We inspect drained concrete tailings channels for mines. Today two people walk in with lamps and a radar antenna to see how far the lining has worn, and I want them out of there. Please design a channel inspection robot: remote-controlled, battery-driven, with lamps, a camera that can look all round and our radar held facing one wall. We'd build about five a year. It's a mid-priced tool: cost matters, but a robot stuck in a channel costs us more than a good bearing.

The narrowest channel is 1.7 m between the walls, with beams 1.1 m above the floor. Walls lean outwards by up to 10 degrees. Neither hull nor radar may ever hit a wall, though the closer the radar gets, the better. Expect wet silt, stones up to 100 mm high and slopes of 10 degrees. I need at least 1 m/s, two hours on a charge, 24 V and IP54. It must stay under 80 kg and take 5 kg of loose instruments on top, plus 2 kg on the radar's frame. We set the radar by hand before each run, over about 200 mm of height around 0.7 m up. It needn't turn round; it can back out. If power goes it must stay put on the slope, and two people must be able to haul it out on a rope. Anyone standing in front of it or behind it must be able to stop it.

The radar is 190 mm square and 26 mm thick, weighs 0.65 kg and takes four M4 screws on a 160 mm circle. Our two action cameras have the usual two-finger foot with an M5 thumb screw. The shop has a sheet laser, press brake, TIG welding, lathes, mills, saws and printers. Outside we have coaters, anodisers, foundries, moulders, profile dealers and the usual machine-parts and electronics suppliers.

The designer's answer:

**What the channel asks for**

I start from a nominal 60 kg for a vehicle of this size. Adding up the groups gives an estimated 64 kg, or 71 kg with the instruments. I size everything for 75 kg, or 736 N.

- Climbing 10°: 736 × sin 10° = 128 N, plus rolling at an assumed 0.04 = 29 N. Together 157 N.
- Turning on the spot, friction 0.6, wheelbase 432 mm, track 636 mm: 0.6 × 736 × 0.216 / (4 × 0.318) = 75 N a wheel. On a 180 mm radius that is 13.5 N m.
- Hauling it uphill with the wheels locked: 0.6 × 736 + 128 = 570 N on the rope.

**Choosing how it runs and keeps off the walls**

| Question | Chosen | Rejected, and why |
|---|---|---|
| Running gear | four 360 mm pneumatic wheels, skid-steered | Tracks: silt and stones pack between belt and rollers, and one thrown belt strands the robot |
| Keeping off walls | four free guide wheels on two 1,400 mm crossbars | A hull as wide as the guides: its 4 mm deck alone weighs 13.8 kg before cut-outs, against 4.7 kg at 510 mm |
| Wheel support | axle in two bearings, chain from the motor | Wheel on the gearbox shaft: a tyre's side load alone brings 0.6 × 184 × 0.18 = 20 N m, and the gearbox bearings take 7.6 |
| Motor layout | staggered along the hull | Face to face: two 215 mm motors need 430 mm, and there are 384 |

The guide wheels span 1,510 mm, which leaves 95 mm a side. The circle swept in a turn is 1,698 mm, so the robot backs out of the narrowest channel. The camera head pans 170° each way to watch the way back.

**Drive, from motor to tyre**

Each wheel has a 24 V, 80 W gearmotor giving 120 rpm and 5 N m. A 10 : 18 chain brings that to 67 rpm and 8.5 N m.

- Speed: 67 rpm × π × 0.36 m = 1.26 m/s.
- Push: 4 × 8.5 / 0.18 = 189 N, against 157 N needed.
- Peak: 22 N m a wheel, against 13.5 N m in a turn on the level.

The pinion's teeth face the gearbox, 13 mm from its face. In a turn the chain pulls 512 N, which is 6.7 N m; the bearings are rated 630 N at 12 mm, or 7.6 N m. To get the teeth that close, the gearbox stands through a slot in the inner wall. Its plate slides on that wall to tension the chain.

The axle runs in a 6004 bearing at the side wall and a self-aligning flange bearing at the inner wall, which takes up the errors of a welded hull. A V-ring throws silt off, and behind it a lip seal runs on a replaceable hardened sleeve.

**Staying put, and getting out dead**

Spring-applied brakes fall in when power goes. Each holds 0.25 × 26 × 1.8 = 11.7 N m at the wheel, or 260 N in all, against 128 N on the slope. A button on a 10 m lead, plugged in at the rear, lifts them past the main fuse and isolator for as long as it is held. Two eyes on the rear wall take the rope.

A mushroom button stands on top of each crossbar, 50 mm high, and cuts all drives. On the deck, the rear one would end only 10 mm above the top of its bar; on the box, the front one would sit half behind its own. Only the reset button restores the drives.

**Holding the radar to the wall**

A post on the front crossbar carries a carriage with 212 mm of travel. The frame and 2 kg of instruments come to about 5 kg. They pull the carriage over with about 12 N m, so its two glides sit 145 mm apart and carry 12 / 0.145 = 83 N each. Two star knobs clamp it.

The panel leans 15° either way. About 6 N m acts on the hinge, and a screw in an arc slot 61 mm out needs only 6 / 0.061 = 98 N of friction to hold it.

Upright, the radar's cover sits 121 mm inside the guide wheels' outer line. Fully leaned, the panel still stays 89 mm inside it.

**Camera head**

The camera and 0.2 kg of extras, 50 mm from the tilt axis, need well under 1 N m, which is what each servo gives continuously. A slip ring in the idle trunnion lets the head tilt without twisting its lead.

**Pieces for five robots a year**

No mould or casting die pays at this volume, so shapes come from sheet, bar, profile and the printer.

| Family | Material | Process, and what it asks |
|---|---|---|
| Deck, walls, bottom frame, box | 5052-H32, 2 to 4 mm | laser, fold, weld, powder coat; tabs locate the walls in the deck |
| Lid, radar pan, brackets | 5052-H32 | laser and fold; corners left open |
| Axles, hub flanges | S355 | turned; laser-cut; welded, then plated |
| Bearing carriers, trunnions, covers | 6061-T6 | turned, with bearing seats in one chucking where possible |
| Pan housing, pan cap, hinge block | 6061-T6 | milled |
| Crossbars, post, arm, mast | 6063-T6 slotted profile | sawn and drilled |
| Action camera mounts, head shell | ASA | printed |
| Radar cover | ABS sheet | laser; must pass radar |

Wheels, bearings, chains, motors, servos, latches, hinges, switches and lamps are bought.

**Power and leads**

I size the batteries for two hours at 1 m/s, in and out of a 10° channel. Climbing takes 157 W at the tyres, or 285 W at an assumed 55% efficiency; rolling down takes none. That averages 143 W. Lamps, brakes, computer, cameras, radio, radar and relays draw about 106 W more.

Two 12.8 V, 24 Ah lithium batteries give 614 Wh. I count on 90% of it, or 276 W for two hours, which leaves 170 W for driving. Lead batteries of the same size would leave 45 W, less than the 53 W of level driving. The lithium ones cost more, but weigh 5.8 kg instead of 10.6 kg.

Rolling down 10° returns 99 × 0.55 = 54 W, which the robot's own load takes up, so full batteries aren't overcharged. Twice a year each battery is charged alone, to keep the pair level. The charging socket is inside the box, out of the wet.

Most outside leads use M12 plugs, so cameras, radio, stop buttons, mast and side frame come off without cutting. The radar's lead hangs in a loop long enough for the carriage's travel.

**Building and servicing**

1. Press nuts into flat blanks, then fold, weld and coat.
2. Screw the motor controller under the deck. Assemble each axle with its seals on the bench, and slide it in from outside.
3. Fit motors from below and their pinions through the side windows; thread the chains; close side covers and belly plate.
4. Fit the other electronics, batteries and lid.
5. Add lamps, mast, crossbars with their stop buttons, post and side frame; wheels last.

Chains are tensioned through the belly with the wheels on.

**Check against the brief**

| Target | Verdict |
|---|---|
| 1.7 m channel | met: 1,510 mm |
| Hull and radar never hit a wall | missed: the guide wheels touch first up to about 40° of yaw; nose-on, the panel stands 55 mm ahead of them. A bumper on the front crossbar must touch first wherever the guide wheels do not, yet stay within the turning circle and out of the radar's view. It must stand as tall as the raised panel, which a wheel on a stone tips towards the wall; its shape is to be worked out |
| Camera looks all round | to be tested: it pans 170° each way, so its view must cover the last 20° |
| Radar and action cameras fit | met: four M4 holes on a 160 mm circle; slots for two fingers and an M5 thumb screw |
| Beams at 1.1 m | met on a level floor: 987 mm with the panel raised and leaned. Missed with a front wheel on a 100 mm stone: 180 + 807 × cos 13.4° + 716 × sin 13.4° = 1,131 mm; the upper end stop or the panel's top must come down |
| 100 mm stones | to be tested: they pass under the drain plugs, 131.5 mm up, but a wheel may not climb one |
| 1 m/s; 10° slope | met by calculation on firm concrete: 1.26 m/s; 189 N against 157 N; drag and grip in silt to be tested |
| Holds without power | brakes met by calculation: 260 N against 128 N; the tyres' grip in silt to be tested |
| Under 80 kg | met on the estimate: about 64 kg |
| 5 kg on top, 2 kg on the frame | counted in the 75 kg; to be tested. The lid needs a rail or straps to keep loose ones on |
| Radar height and lean | met: middle at 606 to 818 mm, 15° either way |
| Radar close to the wall | to be tested: 117 to 307 mm of air outside its screw heads at an upright wall |
| Two hours | met by calculation on firm concrete: 170 W for driving, against 143 W in and out of a 10° channel at 1 m/s; drag in silt to be tested |
| 24 V | met: 2 × 12.8 = 25.6 V |
| IP54 | to be tested |
| Rope recovery | to be tested: about 420 N uphill with the brakes slipping |
| Stops front and rear | a mushroom button on top of each crossbar, 410 mm up, cuts all drives. Safe reach isn't shown: down 10° the brakes need 75 × 1.26² / (2 × 161) = 0.37 m; to be tested with the tyre guards on |
| Remote control | to be tested: the radio's reach in a channel; what the robot does when the link drops is to be worked out |
| Lamps | two floodlights light the way in; backing out has only the head camera's ring light, so a rear lamp must be added |
| Mid-priced | not costed; the parts list must be priced before release |

Weak spots that stay open:

- Sharp turns uphill, or on dry, clean concrete with friction above about 0.68, overload the gearbox bearings for as long as they last; a stall does so for a moment. The gearboxes need stronger output bearings, or the pinions an outer one.
- The guide wheels have no springs, and only clamping friction stops a crossbar sliding endways after a hard blow. Each bar needs a positive stop on the deck.
- A lithium battery's voltage hardly falls until it is nearly empty, so the meter warns late. One that counts charge must replace it, and every run must start from a full charge.

**People it can hurt**

- A slipping frame could crush a finger between the panel and the guide tyre. The lower end stop keeps 39 mm free there, even fully leaned, where a finger needs 25 mm; set 38 mm lower, it would leave only 9 mm. Its screw bears between the post's cross holes.
- Driving forward, the front tyres run into a gap that narrows to 16 mm at the front crossbar, and the right one does so close behind the front stop button. It could draw in the fingers of a hand that reaches for the button. In reverse, the rear tyres do the same at their own bar. Guards over the tyres must keep hands out of these gaps; their shape is to be worked out.
- With its brakes lifted on a slope, the robot may roll at whoever lifts them. So the release button is at the far end of its lead, which runs along the rope and is kept with it. The lead is plugged in while the brakes hold, and they fall in again when the button is let go. Its plug takes the place of a closing plug that links the stop circuit, so nothing drives meanwhile.

The model that follows doesn't have the bumper, the tyre guards or the other changes named above yet, and all of them hold up its release.

design.py (build123d, millimetres) builds the pieces and their assembly, and ends with product, the parts list, where each made piece names the folder of its shop programs. Its other words: bodies: what moves as one, the first standing still; joins: how the copies of a body hold; joints: a tree, each at 0 in the pose drawn; stops: copies that meet at the end of a range; couples: gears, screws, belts and cables; rolls: how it runs on the floor; cables: drawn only; order: each copy with the way it comes from, and how far; show: about six seconds of the product at work; along: threaded on before the wire is fixed; carries: the load of its use; yearly: how many are made in a year; spec: the ratings, loads, sizes and flows of such a product; drives: what moves each axis; tools: tool points with their payload. Part 1 of 5:

FILE: design.py
"""Channel inspection robot: a skid-steered four-wheeler with guide-wheel outriggers, a wall radar and a pan-tilt camera.

The lamp end is the front (-y). Left (-x) and right (+x) are as seen from the front.
"""

import math

from build123d import *


# ---------------------------------------------------------------- stance
WHEELBASE, TRACK = 432, 636
TYRE_D, TYRE_W, CROWN_R = 360, 76, 30  # size 3.00-8
KNOBS, KNOB_H, KNOB_SHARE = 48, 6, 0.62
KNOB_ROWS = [(0, 13, 12, 0), (16, 12, 20, 0.5), (-16, 12, 20, 0.5), (32, 14, 34, 0), (-32, 14, 34, 0)]  # middle, width, depth, stagger
RIM_D, RIM_W, RIM_DISC, RIM_PCD = 203, 44, 6, 70  # 8 inch rim, four M8
AXLE_Z = TYRE_D / 2
AXLE_U = (-WHEELBASE / 2, WHEELBASE / 2)

# ---------------------------------------------------------------- sheet and holes
THIN, WALL, DECK_T, PLATE = 2, 3, 4, 6
BEND_RADIUS = {THIN: 2, WALL: 4}
CLEAR = {2: 2.2, 2.5: 2.9, 3: 3.4, 4: 4.5, 5: 5.5, 6: 6.6, 8: 9, 10: 11}
COUNTERBORE, COUNTERSINK = {2: (4.3, 2), 2.5: (5, 2.7), 3: (6, 3.2)}, 11.4
CLINCH = {4: (5.4, 7.9, 2), 5: (6.4, 8.7, 2), 6: (8.7, 11, 4)}  # hole, body, height
PLAY, LEAD_IN = 0.2, 0.5
PRESS_FIT, SLIDE_FIT = 0.01, 0.02  # a bearing has one ring pressed and one sliding
PORT_THREAD, GLAND_HOLE, BUTTON_HOLE, STOP_HOLE, GROMMET_HOLE = 12, 12.3, 16.2, 22.3, 26

# ---------------------------------------------------------------- chassis
HULL_W, HULL_L, HULL_Z, DECK_Z = 510, 640, 138, 320
DECK_FRONT, DECK_REAR = -450, 400
UNDER_DECK = DECK_Z - DECK_T
SIDE_X, INNER_X = HULL_W / 2 - WALL, 189  # inboard faces of the side and inner walls
TAB, INNER_TABS, END_TABS, SIDE_TABS = 40, (-230, 0, 230), (-120, 120), (-150, 150)
STOP_NUT = (4, 7.1, 5)  # clinch standoff M4 x 5, its head flush with the hull's inner face
GASKET, GASKET_FREE, GASKET_HOLE = STOP_NUT[2] - WALL, 3, 8  # sponge gaskets, squeezed down to the standoffs that stand in them
GLAND_SEAL = 0.8  # sealing washers of 1 mm, drawn as they are squeezed
FRAME_Z = HULL_Z + THIN + GASKET
FRAME_RIM, STRAP_Y, STRAP_W = 22, 186, 30
BELLY_X, BELLY_Y = SIDE_X - 13, HULL_L / 2 - WALL - 13
BELLY_SCREWS = [(x, y) for x in (-BELLY_X, BELLY_X) for y in (-BELLY_Y, -150, 0, 150, BELLY_Y)] + [(x, y) for x in (-80, 80) for y in (-BELLY_Y, BELLY_Y)]
WINDOW, COVER = (320, 66), (344, 100)
COVER_SCREWS = [(u, h) for u in (-162, -54, 54, 162) for h in (-42, 42)]
LIGHTENING, LIGHTENING_H = (115, 44), 90
KNEE = (72, 60)  # under the deck where it overhangs with the crossbars
EYE_X, EYE_Z, EYE_STUD = 120, 265, 25
HULL_DRAINS = [(0, -270), (0, 270)]

# ---------------------------------------------------------------- wheel drives
AXLE_END, TAIL_D, RELIEF_D, SHOULDER_D, SPIGOT_D = 167, 17, 19, 28, 25
AXLE_BEARING = (20, 42, 12, 27)  # 6004: bore, outside, width, inner ring
SLEEVE, SLEEVE_FIT, PULLER_NECK = (22, 26, 16), 0.02, (24, 3)  # bore, outside, length; behind it, the neck for a puller's blades
SEAL_D, SEAL_W, V_RING = 37, 7, (6, 4, 38)  # shaft seal DIN 3760 26x37x7; V-ring VA 25: fitted width, height of its body, diameter of its lip
SHAFT_CLIP, BORE_CLIP = (19, 1.3, 1.2, 2.6), (44.5, 1.85, 1.75, 4.1)  # DIN 471 20 and DIN 472 42: groove's diameter and width, clip's thickness and breadth
FLANGE_UNIT, FLANGE_HOLES, FLANGE_HOLE, FLANGE_BOSS = (71, 46, 7), [(-28, 0), (28, 0)], 7, 13.5  # self-aligning flange bearing KFL003
FLANGE_INSERT, FLANGE_INSET, FLANGE_SCREW, AXLE_HOLE = (25, 17.5), 2, 14.5, 24
KEY_W, KEY_L, KEY_DEPTH = 5, 20, 3  # DIN 6885 A
FLAT_L, FLAT_DEPTH = 8, 0.5
HUB_T, HUB_LOBE = 8, 11
OUTER_PILOT, OUTER_FLANGE, OUTER_FLANGE_T, OUTER_NOSE, OUTER_L, OUTER_PCD = 60.8, 84, 8, 52, 22, 75
CARRIER_TAIL, CARRIER_LIP, CARRIER_LIP_D = 6, 2, 27
PITCH, ROLLER_D, LINK_GAP, LINK_T, LINK_H, TOOTH_W = 9.525, 5.08, 4.8, 1.3, 9, 4.3  # roller chain ANSI 35
MOTOR_TEETH, AXLE_TEETH = 10, 18
SPROCKET_GAP, SPROCKET_L, SPROCKET_HUB, SPROCKET_SCREW = 11, 25, 32, 15
PINION_L, PINION_HUB, PINION_SCREW = 16, 19, 10
GEARBOX_D, GEARBOX_L, MOTOR_D, MOTOR_L, BRAKE_D, BRAKE_L, ENCODER_D, ENCODER_L = 52, 70, 54, 96, 50, 30, 40, 19
MOTOR_BOSS, MOTOR_PCD, SHAFT_D, SHAFT_L, SHAFT_FLAT = 24, 40, 12, 24, 5
MOTOR_U, MOTOR_H = (-123, 55.5), 18  # along the wall and above the axles: chains of 34 and 48 links
MOTOR_PLATE, MOTOR_SCREWS, MOTOR_SLIDE, MOTOR_SLOT = (88, 64), (72, 48), 12, 6
MOTOR_X = INNER_X + WALL  # the gearbox stands through the wall, so the chain pulls only 13 from its face
MOTOR_TAIL = MOTOR_X - GEARBOX_L - MOTOR_L - BRAKE_L - ENCODER_L
INSERT_X = INNER_X - FLANGE_INSET
FLAT_X = INSERT_X - FLANGE_SCREW
SPROCKET_X = INNER_X + WALL + SPROCKET_GAP
KEY_X, RELIEF_X = SPROCKET_X + SPROCKET_L / 2, SPROCKET_X + SPROCKET_L
SEAT_X, SLEEVE_X = SIDE_X - 3.5, SIDE_X + AXLE_BEARING[2]
SHOULDER_X = SLEEVE_X + SLEEVE[2]
HUB_X = TRACK / 2 - RIM_DISC / 2 - HUB_T
AXLE_TIP = TRACK / 2 + 7

# ---------------------------------------------------------------- box and lid
BOX_W, BOX_L, BOX_H, BOX_Y, BOX_RIM = 478, 508, 86, -60, 22  # rim
LID_W, LID_L, LID_LIP, LID_REAR_LIP = 490, 520, 20, 25
LID_R, LID_RELIEF = 14, 2  # a relief beside each folded lip
LID_SCREWS, STIFFENER, STIFFENER_Y = (-145, -110, 110, 145), (310, 20), 220  # the strips under the screws' heads
LID_SEAL, LID_SEAL_FREE, LID_SEAL_W, LID_SEAL_WALL = 4, 6, 9, 1.2
BOX_TOP = DECK_Z + BOX_H
LID_Z = BOX_TOP + LID_SEAL + THIN
BOX_FRONT, BOX_REAR, LID_REAR = BOX_Y - BOX_L / 2, BOX_Y + BOX_L / 2, BOX_Y + LID_L / 2
LATCH_X, LATCH_Y, LATCH_D, LATCH_THREAD, LATCH_HANDLE = 175, -170, 35, 22, 85
CAM_REACH, CAM_RAMP = 58, (11, 5)  # the ramp's length and rise
HINGE_X, HINGE_W, HINGE_R, HINGE_Z, HINGE_SCREWS, HINGE_UP, HINGE_DOWN = 200, 50, 5, 384, (-16, 16), 14, 20
BUTTON_X, BUTTON_Z, TOGGLE_X, PORT_Z = -88, 362, -52, 368
METER_X, METER_Z, METER_BEZEL, METER_WINDOW = 139, 346, (56, 28, 3), (28, 16)
METER_CASE, METER_HOLES = (29, 19, 16), [(-22, 0), (22, 0)]
FRONT_PORTS, RADAR_PORT, STOP_PORT = (-6, 27, 60), -190, 88  # the sockets of the radar and the front stop button
REAR_PORTS, REAR_Z, VENT_X, VENT_Z = (-92, -66, 70), 360, -30, 372
SOCKET_FLANGE, SOCKET_L, SOCKET_STUD = 3.5, 12, 10  # M12 connectors, IEC 61076-2
PLUG_D, PLUG_NUT, PLUG_BODY, PLUG_L, ELBOW = 14.5, 7, 23, 35, (12, 32)  # from the socket's mouth; height and reach of the angled plug's lead
STOP_AT, CHARGE_AT = (-160, 272), (172, 146)  # the sockets of the rear stop button and the charger
STOP_X, STOP_BOX, STOP_SCREWS = (280, -90), (84, 40, 28), [(-33, 0), (33, 0)]  # stop buttons on top of the front and rear crossbars
ISOLATOR_Z, ISOLATOR_D, ISOLATOR_SCREWS = 255, 32, (-25, 25)
RELEASE_X, RELEASE_L = -68, 46  # socket for the button that lifts the brakes, beside the isolator

# ---------------------------------------------------------------- batteries and electrics
BATTERY, BATTERY_Y, BATTERY_Z = (181, 77, 167), 89, 236  # 12.8 V 24 Ah
PAD_T, PAD_FREE, PAD_WINDOW = 5, 8, (145, 53)
BATTERY_PLAY = 2  # on each size of a battery, as its makers allow
EDGE_SEAL_L, EDGE_SEAL_WALL, EDGE_SEAL_GRIP, EDGE_SEAL_BULB, EDGE_SEAL_PRESS, BATTERY_GAP = 170, 1.5, 8, 6, 0.3, 6
BATTERY_BAY = 2 * (BATTERY[1] + BATTERY_GAP)
WELL_W, WELL_L, WELL_FOOT, HOLD_W, HOLD_X = 190, 2 * (BATTERY[1] + BATTERY_PLAY), 122, 25, 110
HOLD_Y = (BATTERY_Y - 31, BATTERY_Y + 31)
TRAY, TRAY_Y, TRAY_LIP, MOUNT_D, MOUNT_H = (400, 186), -172, 12, 15, 15
TRAY_MOUNTS = [(x, y) for x in (-170, 170) for y in (-78, 78)]
TRAY_Z = DECK_Z + MOUNT_H
BOARD, BOARD_T, BOARD_HOLE, BOARD_X, STANDOFF_L = (140, 100), 1.6, 3.2, -115, 10
BOARD_HOLES = [(x, y) for x in (-65, 0, 65) for y in (-45, 45)]
BOARD_PLUGS = {
    **{f"motor {k + 1}": (-50 + 19 * k, 35) for k in range(4)}, "controller": (24, 35), "supply": (48, 35),
    "rear stop": (-60, -8), "coil": (-60, -19), "front stop": (-28, -35), "reset": (-40, -35), "lamp switch": (-16, -35),
    "left lamp": (18, -35), "right lamp": (31, -35), "converter": (52, -35), "mast relay": (-3, -35), "release": (17, 12),
}
BOARD_USB = (-22, 12, 8)
COMPUTER, COMPUTER_X, SOCKETS, SOCKET_PITCH, SOCKET_Z = (110, 100, 36), 35, 6, 17, 17
COMPUTER_HOLES = [(x, y) for x in (-40, 40) for y in (-57, 57)]
CONVERTER, CONVERTER_X, CONVERTER_HOLES = (60, 74, 32), 150, [(0, -44), (0, 44)]
CONTROLLER, CONTROLLER_Y = (90, 70, 26), -190
CONTROLLER_HOLES = [(x, y) for x in (-38, 38) for y in (-28, 28)]
FUSES_AT = {"main": (138, 70), "charging": (169, 70), "auxiliary": (200, 70), "mast": (-160, 70)}
FUSE_HOLES = [(0, -42), (0, 42)]
CONTACTOR_AT, CONTACTOR_HOLES = (172, -30), [(-32, 0), (32, 0)]
RELAY_AT, RELAY, RELAY_HOLES, RELAY_PITCH, RELAY_TAB = (-200, 70), (28, 28, 26), [(0, -22), (0, 22)], 17, 10
GROMMETS = [(-90, -40), (90, -40), (-141, 146), (141, 146)]
FOOT_T = 4
RADIO, RADIO_X, RADIO_Y, RADIO_Z = (176, 70, 36), 145, 295, 394
RADIO_STAND, RADIO_SCREWS = (144, 50, 86), (-62, 62)

# ---------------------------------------------------------------- lamps and cameras
LAMP_X, LAMP_Y, LAMP_Z = 123, -448, 270
LAMP_BEZEL, LAMP_FACE, LAMP_BODY, LAMP_PIVOT = (104, 84, 12), (88, 64, 4), (90, 68, 62), 30
LED_GRID, LED_PITCH, BEZEL_SCREWS = (5, 4), (17, 15), (96, 76)
STIRRUP_W, STIRRUP_DROP = 26, 58
DRIVE_CAMERA, DRIVE_CAMERA_Y, DRIVE_CAMERA_Z, DRIVE_LENS, DRIVE_SCREWS = (56, 46, 32), -395, 279, 42, (-18, 18)
HANGER_W, HANGER_FRONT, HANGER_DROP, HANGER_SLOT = 128, -446, 61, 10
SHELF_SCREW_Y, HANGER_SCREWS, SPY_SCREWS, SPY_D, SPY_H = -435, (-55, 55), (-14, 14), 20, 21
ACTION, ACTION_X, ACTION_Y, ACTION_Z = (66, 30, 50), 185, -438, 392
ACTION_PIVOT, ACTION_FOOT, ACTION_SCREWS = 32, (42, 22, 4), (-15, 15)
FINGER_T, FINGER_GAP, FINGER_R = 3, 3.2, 7.5  # action camera mount with M5 thumb screw

# ---------------------------------------------------------------- outriggers
PROFILE, PROFILE_R, PROFILE_CORE = 40, 4.5, 6.8  # 40 x 40, slot 8
SLOT_W, SLOT_LIP, SLOT_ROOM, SLOT_DEPTH, SLOT_NUT_L = 8.2, 4.5, 20, 13, 20  # inside of the slots
SLOT_NUT_TOP, SLOT_NUT_FOOT = -1.5, -11.5
BAR_L, BAR_Y, BAR_SCREW_X = 1400, 370, 225
BAR_TOP = DECK_Z + PROFILE
GUIDE_X, GUIDE_HUB_W = 680, 24
GUIDE_BEARING, GUIDE_FIT = (8, 22, 7, 12.5), 0.04  # 608, pressed into the wheels' nylon
FRONT_GUIDE, REAR_GUIDE = (150, 30, 100), (145, 24, 116)  # tyre diameter, tyre width, centre diameter
FRONT_RISER, REAR_RISER, RISER_D, RISER_NOSE, SHIM_T = 14, 9, 22, 12, 1.5
GUSSET, GUSSET_W, GUSSET_T, GUSSET_HOLE = 50, 38, 5, 28  # corner brackets
TIE_X, LEAD_D, LEAD_AT = -272, 6, (23, 12)  # the radar's lead, on the crossbar's rear face

# ---------------------------------------------------------------- post and side frame
POST_X, POST_L, POST_HOLES = -352, 475, (42, 67)
CLIP_Z, CLIP_REACH = (470, 555, 640), 6  # clips for the radar's lead
ARM_Z, ARM_GAP, ARM_L, ARM_PIVOT, ARM_BOLTS = 746, 1, 103, 93, (17, 47)
LIFT, LEAN = (-152, 60), 15  # the lower stop keeps fingers' room over the guide tyre, and its screw bears between the post's holes
CARRIAGE, CARRIAGE_T = (100, 190), 12
GLIDE_Z, GLIDE_L, GLIDE_PLAY = (-155, -10), 30, 0.1  # from the arm's middle
CLAMP_Z, CLAMP_PITCH, CLAMP_STUD = -80, 40, 25
STAY_R, STAY_W, STAY_END, STAY_SCREWS, STAY_TAP = 61, 52, 73, [(49.5, -15), (49.5, 15)], 11
BLOCK, BLOCK_R, BLOCK_IN, BLOCK_OUT, BLOCK_RISE = 116, 3, 14, 18, 12
BLOCK_WINDOW = PROFILE + 2 * PLAY, round((PROFILE + 2 * BLOCK_IN * math.sin(math.radians(LEAN))) / math.cos(math.radians(LEAN)), 1)
BLOCK_POCKET, BLOCK_POCKETS, BLOCK_TAP = (26, 40, 26, 6), [(-38, 43), (38, 43)], 13  # width, length, depth and radius of two pockets
SPIDER, SPIDER_SCREWS = 108, (30, 88)
PIN_D, PIN_HEAD, PIN_PLAY, KNOB_D, KNOB_L = 10, 16, 0.05, 24, 14  # pin
PIN_KEY, PIN_KEY_L, PIN_PILOT, PIN_PILOT_L = 6, 8, 6.2, 12  # socket for a hexagon key
STRUT_D, STRUT_WALL, STRUT_ROOT, STRUT_TIP, STRUT_PAD = 14, 2, 36, 110, 32
PANEL, PANEL_T, PANEL_X, PANEL_PORT = 260, 40, -595, -113
RADOME_T, RADOME_HOLE, WIDE_WASHER = 3, 9, (5.3, 15, 1.2)  # washer ISO 7093 M5
PANEL_SPACER_AF, PANEL_SPACER_L, SPACER_STUD, SPACER_COLLAR, SPACER_TAP = 12, 34, THIN + PLATE, 8, 11
RADAR, RADAR_T, RADAR_PCD = 190, 26, 160
ARM_X = POST_X - PROFILE / 2 - ARM_GAP
PIVOT_X = ARM_X - ARM_PIVOT
STRUT_RUN = PIVOT_X - BLOCK_OUT - PLATE - (PANEL_X + PLATE)
STRUT_SPREAD = (STRUT_TIP - STRUT_ROOT) * math.sqrt(2)
STRUT_L, STRUT_ANGLE = math.hypot(STRUT_RUN, STRUT_SPREAD), math.degrees(math.atan2(STRUT_SPREAD, STRUT_RUN))

# ---------------------------------------------------------------- mast and head
MAST_Y, MAST_L, MAST_TAP = 300, 198, 20
COIL_AT, COIL_RADII, COIL_PITCH = (-20, 272, 508), (32, 56), 7  # spare length of the supply lead, below the yoke's sweep
COIL_TIE_Z, COIL_STRANDS = 484, [(8, -23), (14, -23), (11, -28.2)]  # its three turns under their tie, from the mast's middle
PAN_POSE, TILT_POSE, PAN_RANGE, TILT_RANGE = -20, 15, (-170, 170), (-90, 30)
SERVO, SERVO_NOSE, SERVO_SCREWS = (46.5, 28.5, 34), 11.25, [(-32, -11), (-32, 11)]
HORN_D, HORN_T, HORN_PCD = 20.5, 2, 16
HEAD_BEARING = (25, 37, 7, 28.8)  # 6805
HEAD_SEAL_W = 4  # lip seal G 28x37x4
HEAD_SEAT = HEAD_BEARING[2] + HEAD_SEAL_W
CAP_T, CAP_LIP_D = 13, 33
PAN_BOX, PAN_BOX_X, PAN_BOX_H, PAN_BOX_R, PAN_SOCKET = (104, 46), -28, 47, 5, 3
PAN_POCKET, PAN_POCKET_X, PAN_POCKET_R, PAN_PORT_Z, PAN_TAP = (88, 33, 39), -30, 5.5, 24, 10
PAN_BAY_X, BUS_HUB = -54, (28, 8, 26)  # middle of the wiring bay behind the servo
PORT_RECESS_D, PORT_RECESS = 25, 4  # spot face for the tee's socket
TEE_D, TEE_BODY, TEE_L, TEE_RISE = 14, 38, 54, 9  # M12 tee, IEC 61076-2: its body, its length over both threads, and its height over the socket's mouth
PAN_SCREWS = [(PAN_BOX_X + x, y) for x in (-47.5, 47.5) for y in (-18.5, 18.5)]
TRUNNION_FLANGE, TRUNNION_T, TRUNNION_STEP, TRUNNION_BORE, TRUNNION_PCD, TRUNNION_GAP = 42, 3, 28, 8, 36, 2
TRUNNION_L, PILOT_L, IDLER_FLOAT, HEAD_LEAD = WALL + TRUNNION_GAP + HEAD_SEAT, 3, 0.5, 4
SLIP_RING, SLIP_FLANGE, SLIP_CAP, SLIP_ROTOR, SLIP_OUTLET = (12.5, 18), (27, 2.5), (11, 7), (5, 3), 12  # diameters and lengths; reach of its lead's outlet
SLIP_PCD, SLIP_TAP, SLIP_CORD, SLIP_GROOVE = 21, 7, 1.5, (16.5, 1.15)  # O-ring 12.5 x 1.5, squeezed by 23%
YOKE_W, YOKE_H = 48, 52
HEAD_D, HEAD_HALF, HEAD_WALL, HEAD_RIM, HEAD_PCD = 82, 35, 2.5, 3, 68
SNOUT_D, SNOUT_L = 48, 50
CAMERA_D, CAMERA_L, CAMERA_FLANGE, CAMERA_FLANGE_T, CAMERA_LUG = 32, 30, 38, 3, (22, 4)  # the lug's reach and width
HEAD_DRAIN, HEAD_DRAIN_HOLE = (6, 1.5), 4
BEZEL_T, BEZEL_BORE, BEZEL_PCD, BEZEL_CLEAR = 4, 30, 43, 2.4
PAN_BOX_Z = DECK_Z + MAST_L - PAN_SOCKET
PAN_Z = PAN_BOX_Z + PAN_BOX_H + CAP_T
TILT_Z = PAN_Z + TRUNNION_GAP + YOKE_H

# ---------------------------------------------------------------- standard parts
CAP_HEAD = {2: (3.8, 2, 1.5), 2.5: (4.5, 2.5, 2), 3: (5.5, 3, 2.5), 5: (8.5, 5, 4), 6: (10, 6, 5), 8: (13, 8, 6)}  # ISO 4762: diameter, height, key
BUTTON_HEAD = {3: (5.7, 1.65, 2), 4: (7.6, 2.2, 2.5), 5: (9.5, 2.75, 3), 6: (10.5, 3.3, 4), 8: (14, 4.4, 5)}  # ISO 7380
NUT = {5: (8, 4.7, 6.2), 8: (13, 6.8, 9.2), 10: (16, 8.4, 11.4)}  # across flats, height, height with nylon insert
WASHER = {5: (5.3, 10, 1), 6: (6.4, 12, 1.6), 8: (8.4, 16, 1.6), 10: (10.5, 20, 2)}  # ISO 7089
BONDED_SEAL = {4: (4.9, 8.6, 1), 10: (10.7, 18, 1.5)}  # a steel ring that carries the load, with a rubber lip inside: bore, outside, thickness
LOCK_NUT = {12: (17, 5), 16: (20, 4), 22: (27, 6)}  # across flats, height

STAND = (Align.CENTER, Align.CENTER, Align.MIN)
HANG = (Align.CENTER, Align.CENTER, Align.MAX)


def ring_of(pcd, count, start=0):
    """Evenly spaced points on a bolt circle."""
    turns = [math.radians(start + 360 * k / count) for k in range(count)]
    return [(pcd / 2 * math.cos(a), pcd / 2 * math.sin(a)) for a in turns]


def corners_of(width, height):
    return [(x * width / 2, y * height / 2) for x in (-1, 1) for y in (-1, 1)]


def moved(points, dx, dy):
    return [(x + dx, y + dy) for x, y in points]


OUTER_HOLES = ring_of(OUTER_PCD, 4, 45)
RIM_HOLES, MOTOR_HOLES = ring_of(RIM_PCD, 4), ring_of(MOTOR_PCD, 4, 45)
HORN_HOLES, TRUNNION_HOLES = ring_of(HORN_PCD, 4, 45), ring_of(TRUNNION_PCD, 3, 90)
SLIP_HOLES, SLIDE_HOLES = ring_of(SLIP_PCD, 3, 30), corners_of(*MOTOR_SCREWS)
HEAD_HOLES = [p for p in ring_of(HEAD_PCD, 6) if abs(p[1]) > 1]
BEZEL_HOLES, RADAR_HOLES = ring_of(BEZEL_PCD, 3, 90), ring_of(RADAR_PCD, 4)
CLAMP_HOLES, GLIDE_HOLES = [(0, CLAMP_Z + way * CLAMP_PITCH / 2) for way in (-1, 1)], [(0, z) for z in GLIDE_Z]
CARRIAGE_TAPS = [(ARM_X - POST_X - z, 0) for z in (*ARM_BOLTS, ARM_PIVOT - STAY_R)]
LID_HOLES = [(x, way * STIFFENER_Y) for way in (-1, 1) for x in LID_SCREWS]
ISOLATOR_HOLES = [(x, 0) for x in ISOLATOR_SCREWS]
STRUT_TIPS = corners_of(2 * STRUT_TIP, 2 * STRUT_TIP)
HOLD_HOLES = [(x, y) for y in HOLD_Y for x in (-HOLD_X, HOLD_X)]
BAR_HOLES = [(x, y) for y in (-BAR_Y, BAR_Y) for x in (-BAR_SCREW_X, BAR_SCREW_X)]
MAST_HOLES = [(way * (PROFILE / 2 + GUSSET_HOLE), MAST_Y) for way in (-1, 1)]
ACTION_HOLES = [(way * ACTION_X + x, ACTION_Y) for way in (-1, 1) for x in ACTION_SCREWS]
RADIO_HOLES = [(RADIO_X + x, RADIO_Y) for x in RADIO_SCREWS]
SWITCHGEAR_HOLES = [hole for at in FUSES_AT.values() for hole in moved(FUSE_HOLES, *at)] + moved(CONTACTOR_HOLES, *CONTACTOR_AT) + moved(RELAY_HOLES, *RELAY_AT)
DECK_NUTS = ACTION_HOLES + RADIO_HOLES + SWITCHGEAR_HOLES
SHELF_HOLES = [(x, SHELF_SCREW_Y) for x in HANGER_SCREWS + SPY_SCREWS]
UNIT_HOLES = moved(COMPUTER_HOLES, COMPUTER_X, 0) + moved(CONVERTER_HOLES, CONVERTER_X, 0)
HINGE_HOLES = [way * HINGE_X + x for way in (-1, 1) for x in HINGE_SCREWS]
NOSE_PORTS = [(-LAMP_X, LAMP_Z), (0, DRIVE_CAMERA_Z), (LAMP_X, LAMP_Z)]


# ================================================================ sketches that several pieces share
def half_section(*points):
    """The face that is revolved about Z, from (radius, z) corners."""
    with BuildSketch(Plane.XZ) as section:
        with BuildLine():
            Polyline(*points, close=True)
        make_face()
    return section.sketch


def bent_strip(middle, thickness, plane=Plane.XZ):
    """The edge of a bent sheet along its middle line."""
    with BuildSketch(plane) as strip:
        with BuildLine():
            FilletPolyline(*middle, radius=BEND_RADIUS[thickness] + thickness / 2)
        trace(line_width=thickness)
    return strip.sketch


def folded_pan(width, length, depths):
    """A sheet with its top at z = 0 and its right, rear, left and front edges folded down; the corners close on their inner edges."""
    with BuildPart() as pan:
        Box(width - 4 * THIN, length - 4 * THIN, THIN, align=HANG)
        for k, depth in enumerate(depths):
            reach, span = (length / 2, width / 2) if k % 2 else (width / 2, length / 2)
            side = Plane.XZ.rotated((0, 0, 90 * k))
            middle = reach - THIN / 2
            extrude(bent_strip([(reach - 3 * THIN, -THIN / 2), (middle, -THIN / 2), (middle, -depth)], THIN, side), amount=span - 2 * THIN, both=True)
            with BuildSketch(side):
                with Locations((middle, -(depth + 2 * THIN) / 2)):
                    Rectangle(THIN, depth - 2 * THIN)
            extrude(amount=span - THIN - PLAY, both=True)
    return pan.part


def profile_section():
    half = PROFILE / 2
    lip, floor = half - SLOT_LIP, half - SLOT_DEPTH
    slot = [(half + 1, SLOT_W / 2), (lip, SLOT_W / 2), (lip, SLOT_ROOM / 2), (11.6, SLOT_ROOM / 2), (floor, 5.4)]
    with BuildSketch() as section:
        RectangleRounded(PROFILE, PROFILE, PROFILE_R)
        with PolarLocations(0, 4):
            Polygon(*slot, *[(x, -y) for x, y in reversed(slot)], align=None, mode=Mode.SUBTRACT)
        with GridLocations(30, 30, 2, 2):
            RectangleRounded(6.2, 6.2, 2, mode=Mode.SUBTRACT)
        Circle(PROFILE_CORE / 2, mode=Mode.SUBTRACT)
    return section.sketch


def hexagon(across_flats, z=0):
    with BuildSketch(Plane.XY.offset(z)) as outline:
        RegularPolygon(across_flats / 2, 6, major_radius=False)
    return outline.sketch


def holes(points, d, plane=Plane.XY):
    """Circles of one size, to be cut through a piece."""
    with BuildSketch(plane) as circles:
        with Locations(*points):
            Circle(d / 2)
    return circles.sketch


def rims(part, radius, *heights):
    """The round edges of that radius about Z, at those heights."""
    rounds = part.edges().filter_by(GeomType.CIRCLE)
    return [e for e in rounds if abs(e.radius - radius) < 0.001 and any((e.arc_center - Vector(0, 0, z)).length < 0.001 for z in heights)]


# ================================================================ chassis
def make_deck():
    with BuildPart() as deck:
        with BuildSketch():
            with Locations((0, (DECK_FRONT + DECK_REAR) / 2)):
                RectangleRounded(HULL_W, DECK_REAR - DECK_FRONT, 4)
            with Locations((0, BATTERY_Y)):
                RectangleRounded(WELL_W + 2 * WALL + 1, BATTERY_BAY, 1, mode=Mode.SUBTRACT)
            with Locations(*[(way * (INNER_X + WALL / 2), y) for way in (-1, 1) for y in INNER_TABS]):
                Rectangle(WALL + PLAY, TAB + PLAY, mode=Mode.SUBTRACT)
            with Locations(*[(x, way * (HULL_L - WALL) / 2) for way in (-1, 1) for x in END_TABS]):
                Rectangle(TAB + PLAY, WALL + PLAY, mode=Mode.SUBTRACT)
            with Locations(*[(way * HULL_W / 2, y) for way in (-1, 1) for y in SIDE_TABS]):
                Rectangle(2 * WALL + PLAY, TAB + PLAY, mode=Mode.SUBTRACT)
        extrude(amount=DECK_T)
        lamp_bolts = [(way * LAMP_X, LAMP_Y + LAMP_PIVOT) for way in (-1, 1)]
        for points, d in (
            (DECK_NUTS, CLINCH[4][0]),
            (HOLD_HOLES, CLINCH[5][0]),
            (MAST_HOLES, CLINCH[6][0]),
            (SHELF_HOLES + moved(TRAY_MOUNTS, 0, TRAY_Y) + moved(CONTROLLER_HOLES, 0, CONTROLLER_Y), CLEAR[4]),
            (BAR_HOLES + lamp_bolts, CLEAR[8]),
            (GROMMETS, GROMMET_HOLE),
            ([STOP_AT], GLAND_HOLE),
            ([CHARGE_AT], BUTTON_HOLE),
        ):
            extrude(holes(points, d), amount=DECK_T, mode=Mode.SUBTRACT)
    return deck.part


def wall_outline(length, foot, tabs):
    """A chassis wall about the height of the axles, with the tabs that stand in the deck."""
    with BuildSketch() as outline:
        with Locations((0, (foot + UNDER_DECK) / 2 - AXLE_Z)):
            Rectangle(length, UNDER_DECK - foot)
        with Locations(*[(u, UNDER_DECK - AXLE_Z) for u in tabs]):
            Rectangle(TAB, 2 * DECK_T)
    return outline.sketch


def make_side_wall():
    reach = HULL_L / 2 + KNEE[0]
    with BuildPart() as wall:
        with BuildSketch():
            add(wall_outline(HULL_L, HULL_Z, SIDE_TABS))
            with Locations((0, UNDER_DECK - AXLE_Z)):
                Polygon((-reach, 0), (-reach, -2 * WALL), (-HULL_L / 2, -KNEE[1]), (HULL_L / 2, -KNEE[1]), (reach, -2 * WALL), (reach, 0), align=None)
        extrude(amount=WALL)
        with BuildSketch():
            with Locations((0, MOTOR_H)):
                RectangleRounded(*WINDOW, 8)
            with Locations(*[(u, 0) for u in AXLE_U]):
                Circle((OUTER_PILOT + PLAY) / 2)
                with Locations(*OUTER_HOLES):
                    Circle(CLINCH[5][0] / 2)
            with Locations(*moved(COVER_SCREWS, 0, MOTOR_H)):
                Circle(STOP_NUT[1] / 2)
        extrude(amount=WALL, mode=Mode.SUBTRACT)
    return wall.part


def make_inner_wall():
    with BuildPart() as wall:
        extrude(wall_outline(HULL_L - 2 * WALL, FRAME_Z + WALL, INNER_TABS), amount=WALL)
        with BuildSketch():
            with Locations(*[(u, 0) for u in AXLE_U]):
                Circle(AXLE_HOLE / 2)
                with Locations(*FLANGE_HOLES):
                    Circle(CLINCH[6][0] / 2)
            with Locations(*[(u, MOTOR_H) for u in MOTOR_U]):
                SlotCenterToCenter(MOTOR_SLIDE, GEARBOX_D + 1)
                with Locations(*SLIDE_HOLES):
                    SlotCenterToCenter(MOTOR_SLIDE, MOTOR_SLOT)
            with Locations((0, LIGHTENING_H)):
                with GridLocations(LIGHTENING[0] + 30, 1, 4, 1):
                    RectangleRounded(*LIGHTENING, 12)
        extrude(amount=WALL, mode=Mode.SUBTRACT)
    return wall.part


def make_front_wall():
    with BuildPart() as wall:
        extrude(wall_outline(2 * SIDE_X, HULL_Z, END_TABS), amount=WALL)
        extrude(holes(moved(NOSE_PORTS, 0, -AXLE_Z), GLAND_HOLE), amount=WALL, mode=Mode.SUBTRACT)
    return wall.part


def make_rear_wall():
    with BuildPart() as wall:
        extrude(wall_outline(2 * SIDE_X, HULL_Z, END_TABS), amount=WALL)
        for points, d in (
            ([(x, EYE_Z) for x in (-EYE_X, EYE_X)], CLEAR[10]),
            ([(0, ISOLATOR_Z)], ISOLATOR_D + 2 * PLAY),
            ([(-RELEASE_X, ISOLATOR_Z)], STOP_HOLE),
            (moved(ISOLATOR_HOLES, 0, ISOLATOR_Z), CLINCH[4][0]),
        ):
            extrude(holes(moved(points, 0, -AXLE_Z), d), amount=WALL, mode=Mode.SUBTRACT)
    return wall.part


def make_bottom_frame():
    """The land for the belly gasket, with the two cross straps."""
    width, length = 2 * SIDE_X, HULL_L - 2 * WALL
    bay = length / 2 - FRAME_RIM - STRAP_Y - STRAP_W / 2
    with BuildPart() as frame:
        with BuildSketch():
            RectangleRounded(width - PLAY, length - PLAY, 3)
            RectangleRounded(width - 2 * FRAME_RIM, 2 * STRAP_Y - STRAP_W, 6, mode=Mode.SUBTRACT)
            with GridLocations(1, 2 * STRAP_Y + STRAP_W + bay, 1, 2):
                RectangleRounded(width - 2 * FRAME_RIM, bay, 6, mode=Mode.SUBTRACT)
        extrude(amount=WALL)
        extrude(holes(BELLY_SCREWS, STOP_NUT[1]), amount=WALL, mode=Mode.SUBTRACT)
    return frame.part


def make_belly_plate():
    with BuildPart() as plate:
        with BuildSketch():
            RectangleRounded(2 * BELLY_X + 18, 2 * BELLY_Y + 18, 6)
        extrude(amount=THIN)
        extrude(holes(BELLY_SCREWS, CLEAR[4]), amount=THIN, mode=Mode.SUBTRACT)
        extrude(holes(HULL_DRAINS, CLINCH[5][0]), amount=THIN, mode=Mode.SUBTRACT)
    return plate.part


def make_belly_gasket():
    with BuildPart() as gasket:
        with BuildSketch():
            RectangleRounded(2 * BELLY_X + 18, 2 * BELLY_Y + 18, 6)
            RectangleRounded(2 * BELLY_X - 18, 2 * BELLY_Y - 18, 6, mode=Mode.SUBTRACT)
        extrude(amount=GASKET_FREE)
        extrude(holes(BELLY_SCREWS, GASKET_HOLE), amount=GASKET_FREE, mode=Mode.SUBTRACT)
    return gasket.part


def make_side_cover():
    with BuildPart() as cover:
        with BuildSketch():
            RectangleRounded(*COVER, 8)
        extrude(amount=THIN)
        extrude(holes(COVER_SCREWS, CLEAR[4]), amount=THIN, mode=Mode.SUBTRACT)
    return cover.part


def make_cover_gasket():
    with BuildPart() as gasket:
        with BuildSketch():
            RectangleRounded(*COVER, 8)
            RectangleRounded(*WINDOW, 8, mode=Mode.SUBTRACT)
        extrude(amount=GASKET_FREE)
        extrude(holes(COVER_SCREWS, GASKET_HOLE), amount=GASKET_FREE, mode=Mode.SUBTRACT)
    return gasket.part


# ================================================================ wheel drives
def make_axle():
    """Along z, which is the distance from the robot's middle. It steps up toward the wheel, so that each ring is pressed over its own seat only."""
    tail, relief = (TAIL_D - SLIDE_FIT) / 2, RELIEF_D / 2
    seat, sleeve, step = (AXLE_BEARING[0] + PRESS_FIT) / 2, (SLEEVE[0] + SLEEVE_FIT) / 2, SLEEVE_X + LEAD_IN
    neck, neck_end = PULLER_NECK[0] / 2, SHOULDER_X + PULLER_NECK[1]
    with BuildPart() as axle:
        revolve(half_section((0, AXLE_END), (tail, AXLE_END), (tail, RELIEF_X), (relief, RELIEF_X), (relief, SEAT_X - 1), (seat, SEAT_X), (seat, step),
                             (sleeve, step), (sleeve, SHOULDER_X), (neck, SHOULDER_X), (neck, neck_end), (SHOULDER_D / 2, neck_end),
                             (SHOULDER_D / 2, HUB_X), (SPIGOT_D / 2, HUB_X), (SPIGOT_D / 2, AXLE_TIP), (0, AXLE_TIP)))
        chamfer(rims(axle, tail, AXLE_END) + rims(axle, SPIGOT_D / 2, AXLE_TIP), 1)
        chamfer(rims(axle, sleeve, step), LEAD_IN)
        with BuildSketch(Plane.XY.offset(SIDE_X)):
            Circle(sleeve)
            Circle(SHAFT_CLIP[0] / 2, mode=Mode.SUBTRACT)
        extrude(amount=-SHAFT_CLIP[1], mode=Mode.SUBTRACT)
        with BuildSketch(Plane.XZ.offset(TAIL_D / 2 - KEY_DEPTH)):
            with Locations((0, KEY_X)):
                SlotOverall(KEY_L + PLAY, KEY_W, rotation=90)
        extrude(amount=KEY_W, mode=Mode.SUBTRACT)
        with Locations((0, -TAIL_D / 2, FLAT_X)):
            Box(TAIL_D, 2 * FLAT_DEPTH, FLAT_L, mode=Mode.SUBTRACT)
    return axle.part


def make_hub_flange():
    with BuildPart() as flange:
        with BuildSketch() as lobes:
            Circle(24)
            for turn in (0, 90):
                SlotCenterToCenter(RIM_PCD, 2 * HUB_LOBE, rotation=turn)
            fillet([v for v in lobes.vertices() if abs(math.hypot(v.X, v.Y) - 24) < 0.001 and min(abs(v.X), abs(v.Y)) > 1], 6)
            Circle((SPIGOT_D + PLAY) / 2, mode=Mode.SUBTRACT)
        extrude(amount=HUB_T)
        extrude(holes(RIM_HOLES, 8), amount=HUB_T, mode=Mode.SUBTRACT)
    return flange.part


def make_outer_carrier():
    """Seal and bearing go in from the hull's side, and a circlip holds them; the V-ring runs on its closed nose.
    Its pilot lets the sprocket pass through the wall. z = 0 is the bearing's inboard face."""
    seat, shoulder, lip, flange = (AXLE_BEARING[1] + SLIDE_FIT) / 2, AXLE_BEARING[2], OUTER_L - CARRIER_LIP, WALL + OUTER_FLANGE_T
    with BuildPart() as carrier:
        revolve(half_section((seat, -CARRIER_TAIL), (OUTER_PILOT / 2, -CARRIER_TAIL), (OUTER_PILOT / 2, WALL), (OUTER_FLANGE / 2, WALL),
                             (OUTER_FLANGE / 2, flange), (OUTER_NOSE / 2, flange), (OUTER_NOSE / 2, OUTER_L), (CARRIER_LIP_D / 2, OUTER_L),
                             (CARRIER_LIP_D / 2, lip), (SEAL_D / 2, lip), (SEAL_D / 2, shoulder), (seat, shoulder)))
        chamfer(rims(carrier, OUTER_PILOT / 2, -CARRIER_TAIL) + rims(carrier, seat, -CARRIER_TAIL) + rims(carrier, OUTER_NOSE / 2, OUTER_L), 1)
        chamfer(rims(carrier, OUTER_FLANGE / 2, WALL, flange) + rims(carrier, SEAL_D / 2, shoulder), LEAD_IN)
        extrude(holes([(0, 0)], BORE_CLIP[0]), amount=-BORE_CLIP[1], mode=Mode.SUBTRACT)
        extrude(holes(OUTER_HOLES, CLEAR[5]), amount=flange, mode=Mode.SUBTRACT)
    return carrier.part


def make_motor_plate():
    """Lies on the chain's side of the inner wall. Its screws slide in the wall's slots to tension the chain, and are reached through the belly."""
    with BuildPart() as plate:
        with BuildSketch():
            RectangleRounded(*MOTOR_PLATE, 4)
            Circle((MOTOR_BOSS + PLAY) / 2, mode=Mode.SUBTRACT)
        extrude(amount=PLATE)
        extrude(holes(SLIDE_HOLES, 5), amount=PLATE, mode=Mode.SUBTRACT)
        with Locations(*[(x, y, PLATE) for x, y in MOTOR_HOLES]):
            CounterSinkHole(CLEAR[5] / 2, COUNTERSINK / 2, counter_sink_angle=90)
    return plate.part


# ================================================================ box, lid and electrics
def make_box():
    """z = 0 is the top of the rim."""
    port, rear, meter = PORT_Z - BOX_TOP, REAR_Z - BOX_TOP, (METER_X, METER_Z - BOX_TOP)
    front_wall, rear_wall = Plane.XZ.offset(BOX_L / 2 - THIN), Plane.XZ.offset(-BOX_L / 2)
    with BuildPart() as box:
        add(folded_pan(BOX_W, BOX_L, [BOX_H] * 4))
        with BuildSketch():
            RectangleRounded(BOX_W - 2 * BOX_RIM, BOX_L - 2 * BOX_RIM, 10)
        extrude(amount=-THIN, mode=Mode.SUBTRACT)
        for wall, points, d in (
            (front_wall, [(x, port) for x in (RADAR_PORT, TOGGLE_X, *FRONT_PORTS, STOP_PORT)], GLAND_HOLE),
            (front_wall, [(BUTTON_X, BUTTON_Z - BOX_TOP)], BUTTON_HOLE),
            (front_wall, moved(METER_HOLES, *meter), CLINCH[4][0]),
            (rear_wall, [(x, rear) for x in REAR_PORTS], GLAND_HOLE),
            (rear_wall, [(VENT_X, VENT_Z - BOX_TOP)], GLAND_HOLE),
            (rear_wall, [(x, HINGE_Z - HINGE_DOWN - BOX_TOP) for x in HINGE_HOLES], CLINCH[4][0]),
        ):
            extrude(holes(points, d, wall), amount=THIN, mode=Mode.SUBTRACT)
        with BuildSketch(front_wall):
            with Locations(meter):
                RectangleRounded(METER_CASE[0] + 1, METER_CASE[1] + 1, 2)
        extrude(amount=THIN, mode=Mode.SUBTRACT)
    return box.part


def make_lid():
    """z = 0 is its top. The lips stop short of the round corners."""
    with BuildPart() as lid:
        with BuildSketch():
            RectangleRounded(LID_W, LID_L, LID_R)
        extrude(amount=-THIN)
        for k, depth in enumerate([LID_LIP, LID_REAR_LIP, LID_LIP, LID_LIP]):
            reach, span = (LID_L / 2, LID_W / 2) if k % 2 else (LID_W / 2, LID_L / 2)
            with Locations(Rot(0, 0, 90 * k) * Pos(reach, 0, 0)):
                Box(6 * THIN, 2 * (span - LID_R - LID_RELIEF), THIN, align=HANG, mode=Mode.SUBTRACT)
            lip = [(reach - 4 * THIN, -THIN / 2), (reach - THIN / 2, -THIN / 2), (reach - THIN / 2, -depth)]
            extrude(bent_strip(lip, THIN, Plane.XZ.rotated((0, 0, 90 * k))), amount=span - LID_R - 2 * LID_RELIEF, both=True)
        extrude(holes([(x, LATCH_Y - BOX_Y) for x in (-LATCH_X, LATCH_X)], LATCH_THREAD + 0.3), amount=-THIN, mode=Mode.SUBTRACT)
        extrude(holes(LID_HOLES, CLEAR[4]), amount=-THIN, mode=Mode.SUBTRACT)
        extrude(holes([(x, HINGE_Z + HINGE_UP - LID_Z) for x in HINGE_HOLES], CLINCH[4][0], Plane.XZ.offset(-LID_L / 2)), amount=THIN, mode=Mode.SUBTRACT)
    return lid.part


def make_lid_stiffener():
    with BuildPart() as strip:
        with BuildSketch():
            RectangleRounded(*STIFFENER, 4)
        extrude(amount=WALL)
        extrude(holes([(x, 0) for x in LID_SCREWS], CLINCH[4][0]), amount=WALL, mode=Mode.SUBTRACT)
    return strip.part


def make_battery_well():
    """Hangs in the deck's opening; z = 0 is the deck's top."""
    leg, floor = (WELL_W - WALL) / 2, BATTERY_Z - PAD_T - WALL / 2 - DECK_Z
    with BuildPart() as well:
        extrude(bent_strip([(-WELL_FOOT, WALL / 2), (-leg, WALL / 2), (-leg, floor), (leg, floor), (leg, WALL / 2), (WELL_FOOT, WALL / 2)], WALL), amount=WELL_L / 2, both=True)
        extrude(holes(moved(HOLD_HOLES, 0, -BATTERY_Y), CLEAR[5]), amount=WALL, mode=Mode.SUBTRACT)
    return well.part


def make_battery_pad():
    """The straps press the batteries 3 into it, and the lowest battery of this size still 1."""
    with BuildPart() as pad:
        with BuildSketch():
            RectangleRounded(BATTERY[0] - 6, 2 * BATTERY[1], 4)
            with GridLocations(1, BATTERY[1], 1, 2):
                RectangleRounded(*PAD_WINDOW, 4, mode=Mode.SUBTRACT)
        extrude(amount=PAD_FREE)
    return pad.part


def make_battery_strap():
    leg, top = (WELL_W - WALL) / 2, BATTERY_Z + BATTERY[2] + THIN / 2 - DECK_Z - WALL
    with BuildPart() as strap:
        extrude(bent_strip([(-WELL_FOOT, THIN / 2), (-leg, THIN / 2), (-leg, top), (leg, top), (leg, THIN / 2), (WELL_FOOT, THIN / 2)], THIN), amount=HOLD_W / 2, both=True)
        extrude(holes([(-HOLD_X, 0), (HOLD_X, 0)], CLEAR[5]), amount=THIN, mode=Mode.SUBTRACT)
    return strap.part


def make_electronics_tray():
    edge, foot = (TRAY[1] - THIN) / 2, THIN - TRAY_LIP
    with BuildPart() as tray:
        extrude(bent_strip([(-edge, foot), (-edge, THIN / 2), (edge, THIN / 2), (edge, foot)], THIN, Plane.YZ), amount=TRAY[0] / 2, both=True)
        for points, d in ((TRAY_MOUNTS, CLEAR[4]), (UNIT_HOLES, CLINCH[4][0]), (moved(BOARD_HOLES, BOARD_X, 0), 4.2)):
            extrude(holes(points, d), amount=THIN, mode=Mode.SUBTRACT)
    return tray.part


def make_power_board():
    with BuildPart() as board:
        Box(*BOARD, BOARD_T, align=STAND)
        extrude(holes(BOARD_HOLES, BOARD_HOLE), amount=BOARD_T, mode=Mode.SUBTRACT)
    return board.part


def make_radio_stand():
    """y = 0 is the face that the radio lies on."""
    width, foot, height = RADIO_STAND
    with BuildPart() as stand:
        extrude(bent_strip([(-foot, WALL / 2), (WALL / 2, WALL / 2), (WALL / 2, height)], WALL, Plane.YZ), amount=width / 2, both=True)
        extrude(holes([(x, -RADIO[1] / 2) for x in RADIO_SCREWS], CLEAR[4]), amount=WALL, mode=Mode.SUBTRACT)
        extrude(holes([(x, RADIO_Z - DECK_Z) for x in RADIO_SCREWS], CLEAR[4], Plane.XZ), amount=-WALL, mode=Mode.SUBTRACT)
    return stand.part


# ================================================================ lamp and camera mounts
def make_lamp_stirrup():
    leg = (LAMP_BODY[0] + WALL) / 2
    with BuildPart() as stirrup:
        extrude(bent_strip([(-leg, -STIRRUP_DROP), (-leg, -WALL / 2), (leg, -WALL / 2), (leg, -STIRRUP_DROP)], WALL), amount=STIRRUP_W / 2, both=True)
        Hole(CLEAR[8] / 2)
        extrude(holes([(0, LAMP_Z - UNDER_DECK)], CLEAR[6], Plane.YZ), amount=leg + WALL, both=True, mode=Mode.SUBTRACT)
    return stirrup.part


def make_camera_hanger():
    """y = 0 is the face that the driving camera lies on; z = 0 is the deck's underside. The camera's lead enters the slot from below, with its plug on."""
    front, height = HANGER_FRONT - DRIVE_CAMERA_Y, DRIVE_CAMERA_Z - UNDER_DECK
    with BuildPart() as hanger:
        extrude(bent_strip([(front, -WALL / 2), (WALL / 2, -WALL / 2), (WALL / 2, -HANGER_DROP)], WALL, Plane.YZ), amount=DRIVE_CAMERA[0] / 2, both=True)
        with BuildSketch():
            with Locations((0, front + 12)):
                RectangleRounded(HANGER_W, 24, 4)
        extrude(amount=-WALL)
        extrude(holes(moved(SHELF_HOLES, 0, -DRIVE_CAMERA_Y), CLINCH[4][0]), amount=-WALL, mode=Mode.SUBTRACT)
        extrude(holes([(x, height) for x in DRIVE_SCREWS], CLEAR[4], Plane.XZ), amount=-WALL, mode=Mode.SUBTRACT)
        with BuildSketch(Plane.XZ):
            SlotCenterPoint((0, -HANGER_DROP), (0, height), HANGER_SLOT)
        extrude(amount=-WALL, mode=Mode.SUBTRACT)
    return hanger.part


def make_action_mount():
    half = 1.5 * FINGER_T + FINGER_GAP
    with BuildPart() as mount:
        with BuildSketch():
            RectangleRounded(*ACTION_FOOT[:2], 6)
        extrude(amount=ACTION_FOOT[2])
        with BuildSketch(Plane.YZ):
            with Locations((0, ACTION_PIVOT / 2)):
                Rectangle(2 * FINGER_R, ACTION_PIVOT)
            with Locations((0, ACTION_PIVOT)):
                Circle(FINGER_R)
                Circle(CLEAR[5] / 2, mode=Mode.SUBTRACT)
        extrude(amount=half, both=True)
        with Locations(*[(way * (FINGER_T + FINGER_GAP) / 2, 0, ACTION_PIVOT - FINGER_R - 1) for way in (-1, 1)]):
            Box(FINGER_GAP, 3 * FINGER_R, 3 * FINGER_R, align=STAND, mode=Mode.SUBTRACT)
        extrude(holes([(x, 0) for x in ACTION_SCREWS], CLEAR[4]), amount=ACTION_FOOT[2], mode=Mode.SUBTRACT)
    return mount.part


# ================================================================ outriggers
def make_crossbar():
    with BuildPart() as bar:
        extrude(profile_section(), amount=BAR_L / 2, both=True)
        extrude(holes([(0, -GUIDE_X), (0, GUIDE_X)], CLEAR[8], Plane.XZ), amount=PROFILE, both=True, mode=Mode.SUBTRACT)
    return bar.part

def guide_riser(height):
    """Its nose bears on the inner ring only."""
    with BuildPart() as riser:
        revolve(half_section((0, 0), (RISER_D / 2, 0), (RISER_D / 2, height - 2), (RISER_NOSE / 2, height - 2), (RISER_NOSE / 2, height), (0, height)))
        chamfer(rims(riser, RISER_D / 2, 0, height - 2), LEAD_IN)
        Hole((GUIDE_BEARING[0] + PLAY) / 2)
    return riser.part


def make_front_riser():
    return guide_riser(FRONT_RISER)


def make_rear_riser():
    return guide_riser(REAR_RISER)


def make_guide_spacer():
    with BuildPart() as spacer:
        Cylinder(RISER_NOSE / 2, GUIDE_HUB_W - 2 * GUIDE_BEARING[2], align=STAND)
        Hole((GUIDE_BEARING[0] + PLAY) / 2)
    return spacer.part


# ================================================================ post and side frame
def make_post():
    with BuildPart() as post:
        extrude(profile_section(), amount=POST_L)
        extrude(holes([(0, z) for z in POST_HOLES], CLEAR[6], Plane.XZ), amount=PROFILE, both=True, mode=Mode.SUBTRACT)
    return post.part


def make_arm():
    with BuildPart() as arm:
        extrude(profile_section(), amount=ARM_L)
        extrude(holes([(0, z) for z in ARM_BOLTS], CLEAR[8], Plane.YZ), amount=PROFILE, both=True, mode=Mode.SUBTRACT)
        extrude(holes([(0, ARM_PIVOT)], PIN_D, Plane.YZ), amount=PROFILE, both=True, mode=Mode.SUBTRACT)
    return arm.part


def make_carriage_plate():
    """The origin lies on the post's slot, level with the arm; the long leg carries the two glides far apart."""
    with BuildPart() as plate:
        with BuildSketch() as angle:
            with Locations((0, (PROFILE - CARRIAGE[1]) / 2)):
                Rectangle(PROFILE, CARRIAGE[1])
            with Locations(((PROFILE - CARRIAGE[0]) / 2, 0)):
                Rectangle(CARRIAGE[0], PROFILE)
            fillet(angle.vertices(), 4)
        extrude(amount=CARRIAGE_T)
        for points, d in ((CLAMP_HOLES, CLEAR[8]), (GLIDE_HOLES, CLEAR[5]), (CARRIAGE_TAPS, 8)):
            extrude(holes(points, d), amount=CARRIAGE_T, mode=Mode.SUBTRACT)
    return plate.part


def make_lean_stay():
    """Stands on the hinge block; a screw in its arc slot clamps it to the carriage plate. The hinge is the x axis at z = -BLOCK_IN."""
    leg = PROFILE / 2 + CARRIAGE_T + WALL / 2
    with BuildPart() as stay:
        extrude(bent_strip([(BLOCK / 2, WALL / 2), (leg, WALL / 2), (leg, STAY_END - BLOCK_IN)], WALL), amount=STAY_W / 2, both=True)
        extrude(holes(STAY_SCREWS, CLEAR[5]), amount=WALL, mode=Mode.SUBTRACT)
        with BuildSketch(Plane.YZ.offset(leg)):
            with BuildLine(mode=Mode.PRIVATE) as middle:
                CenterArc((0, -BLOCK_IN), STAY_R, 90 - LEAN, 2 * LEAN)
            SlotArc(middle.wire(), CLEAR[8])
        extrude(amount=WALL, both=True, mode=Mode.SUBTRACT)
    return stay.part
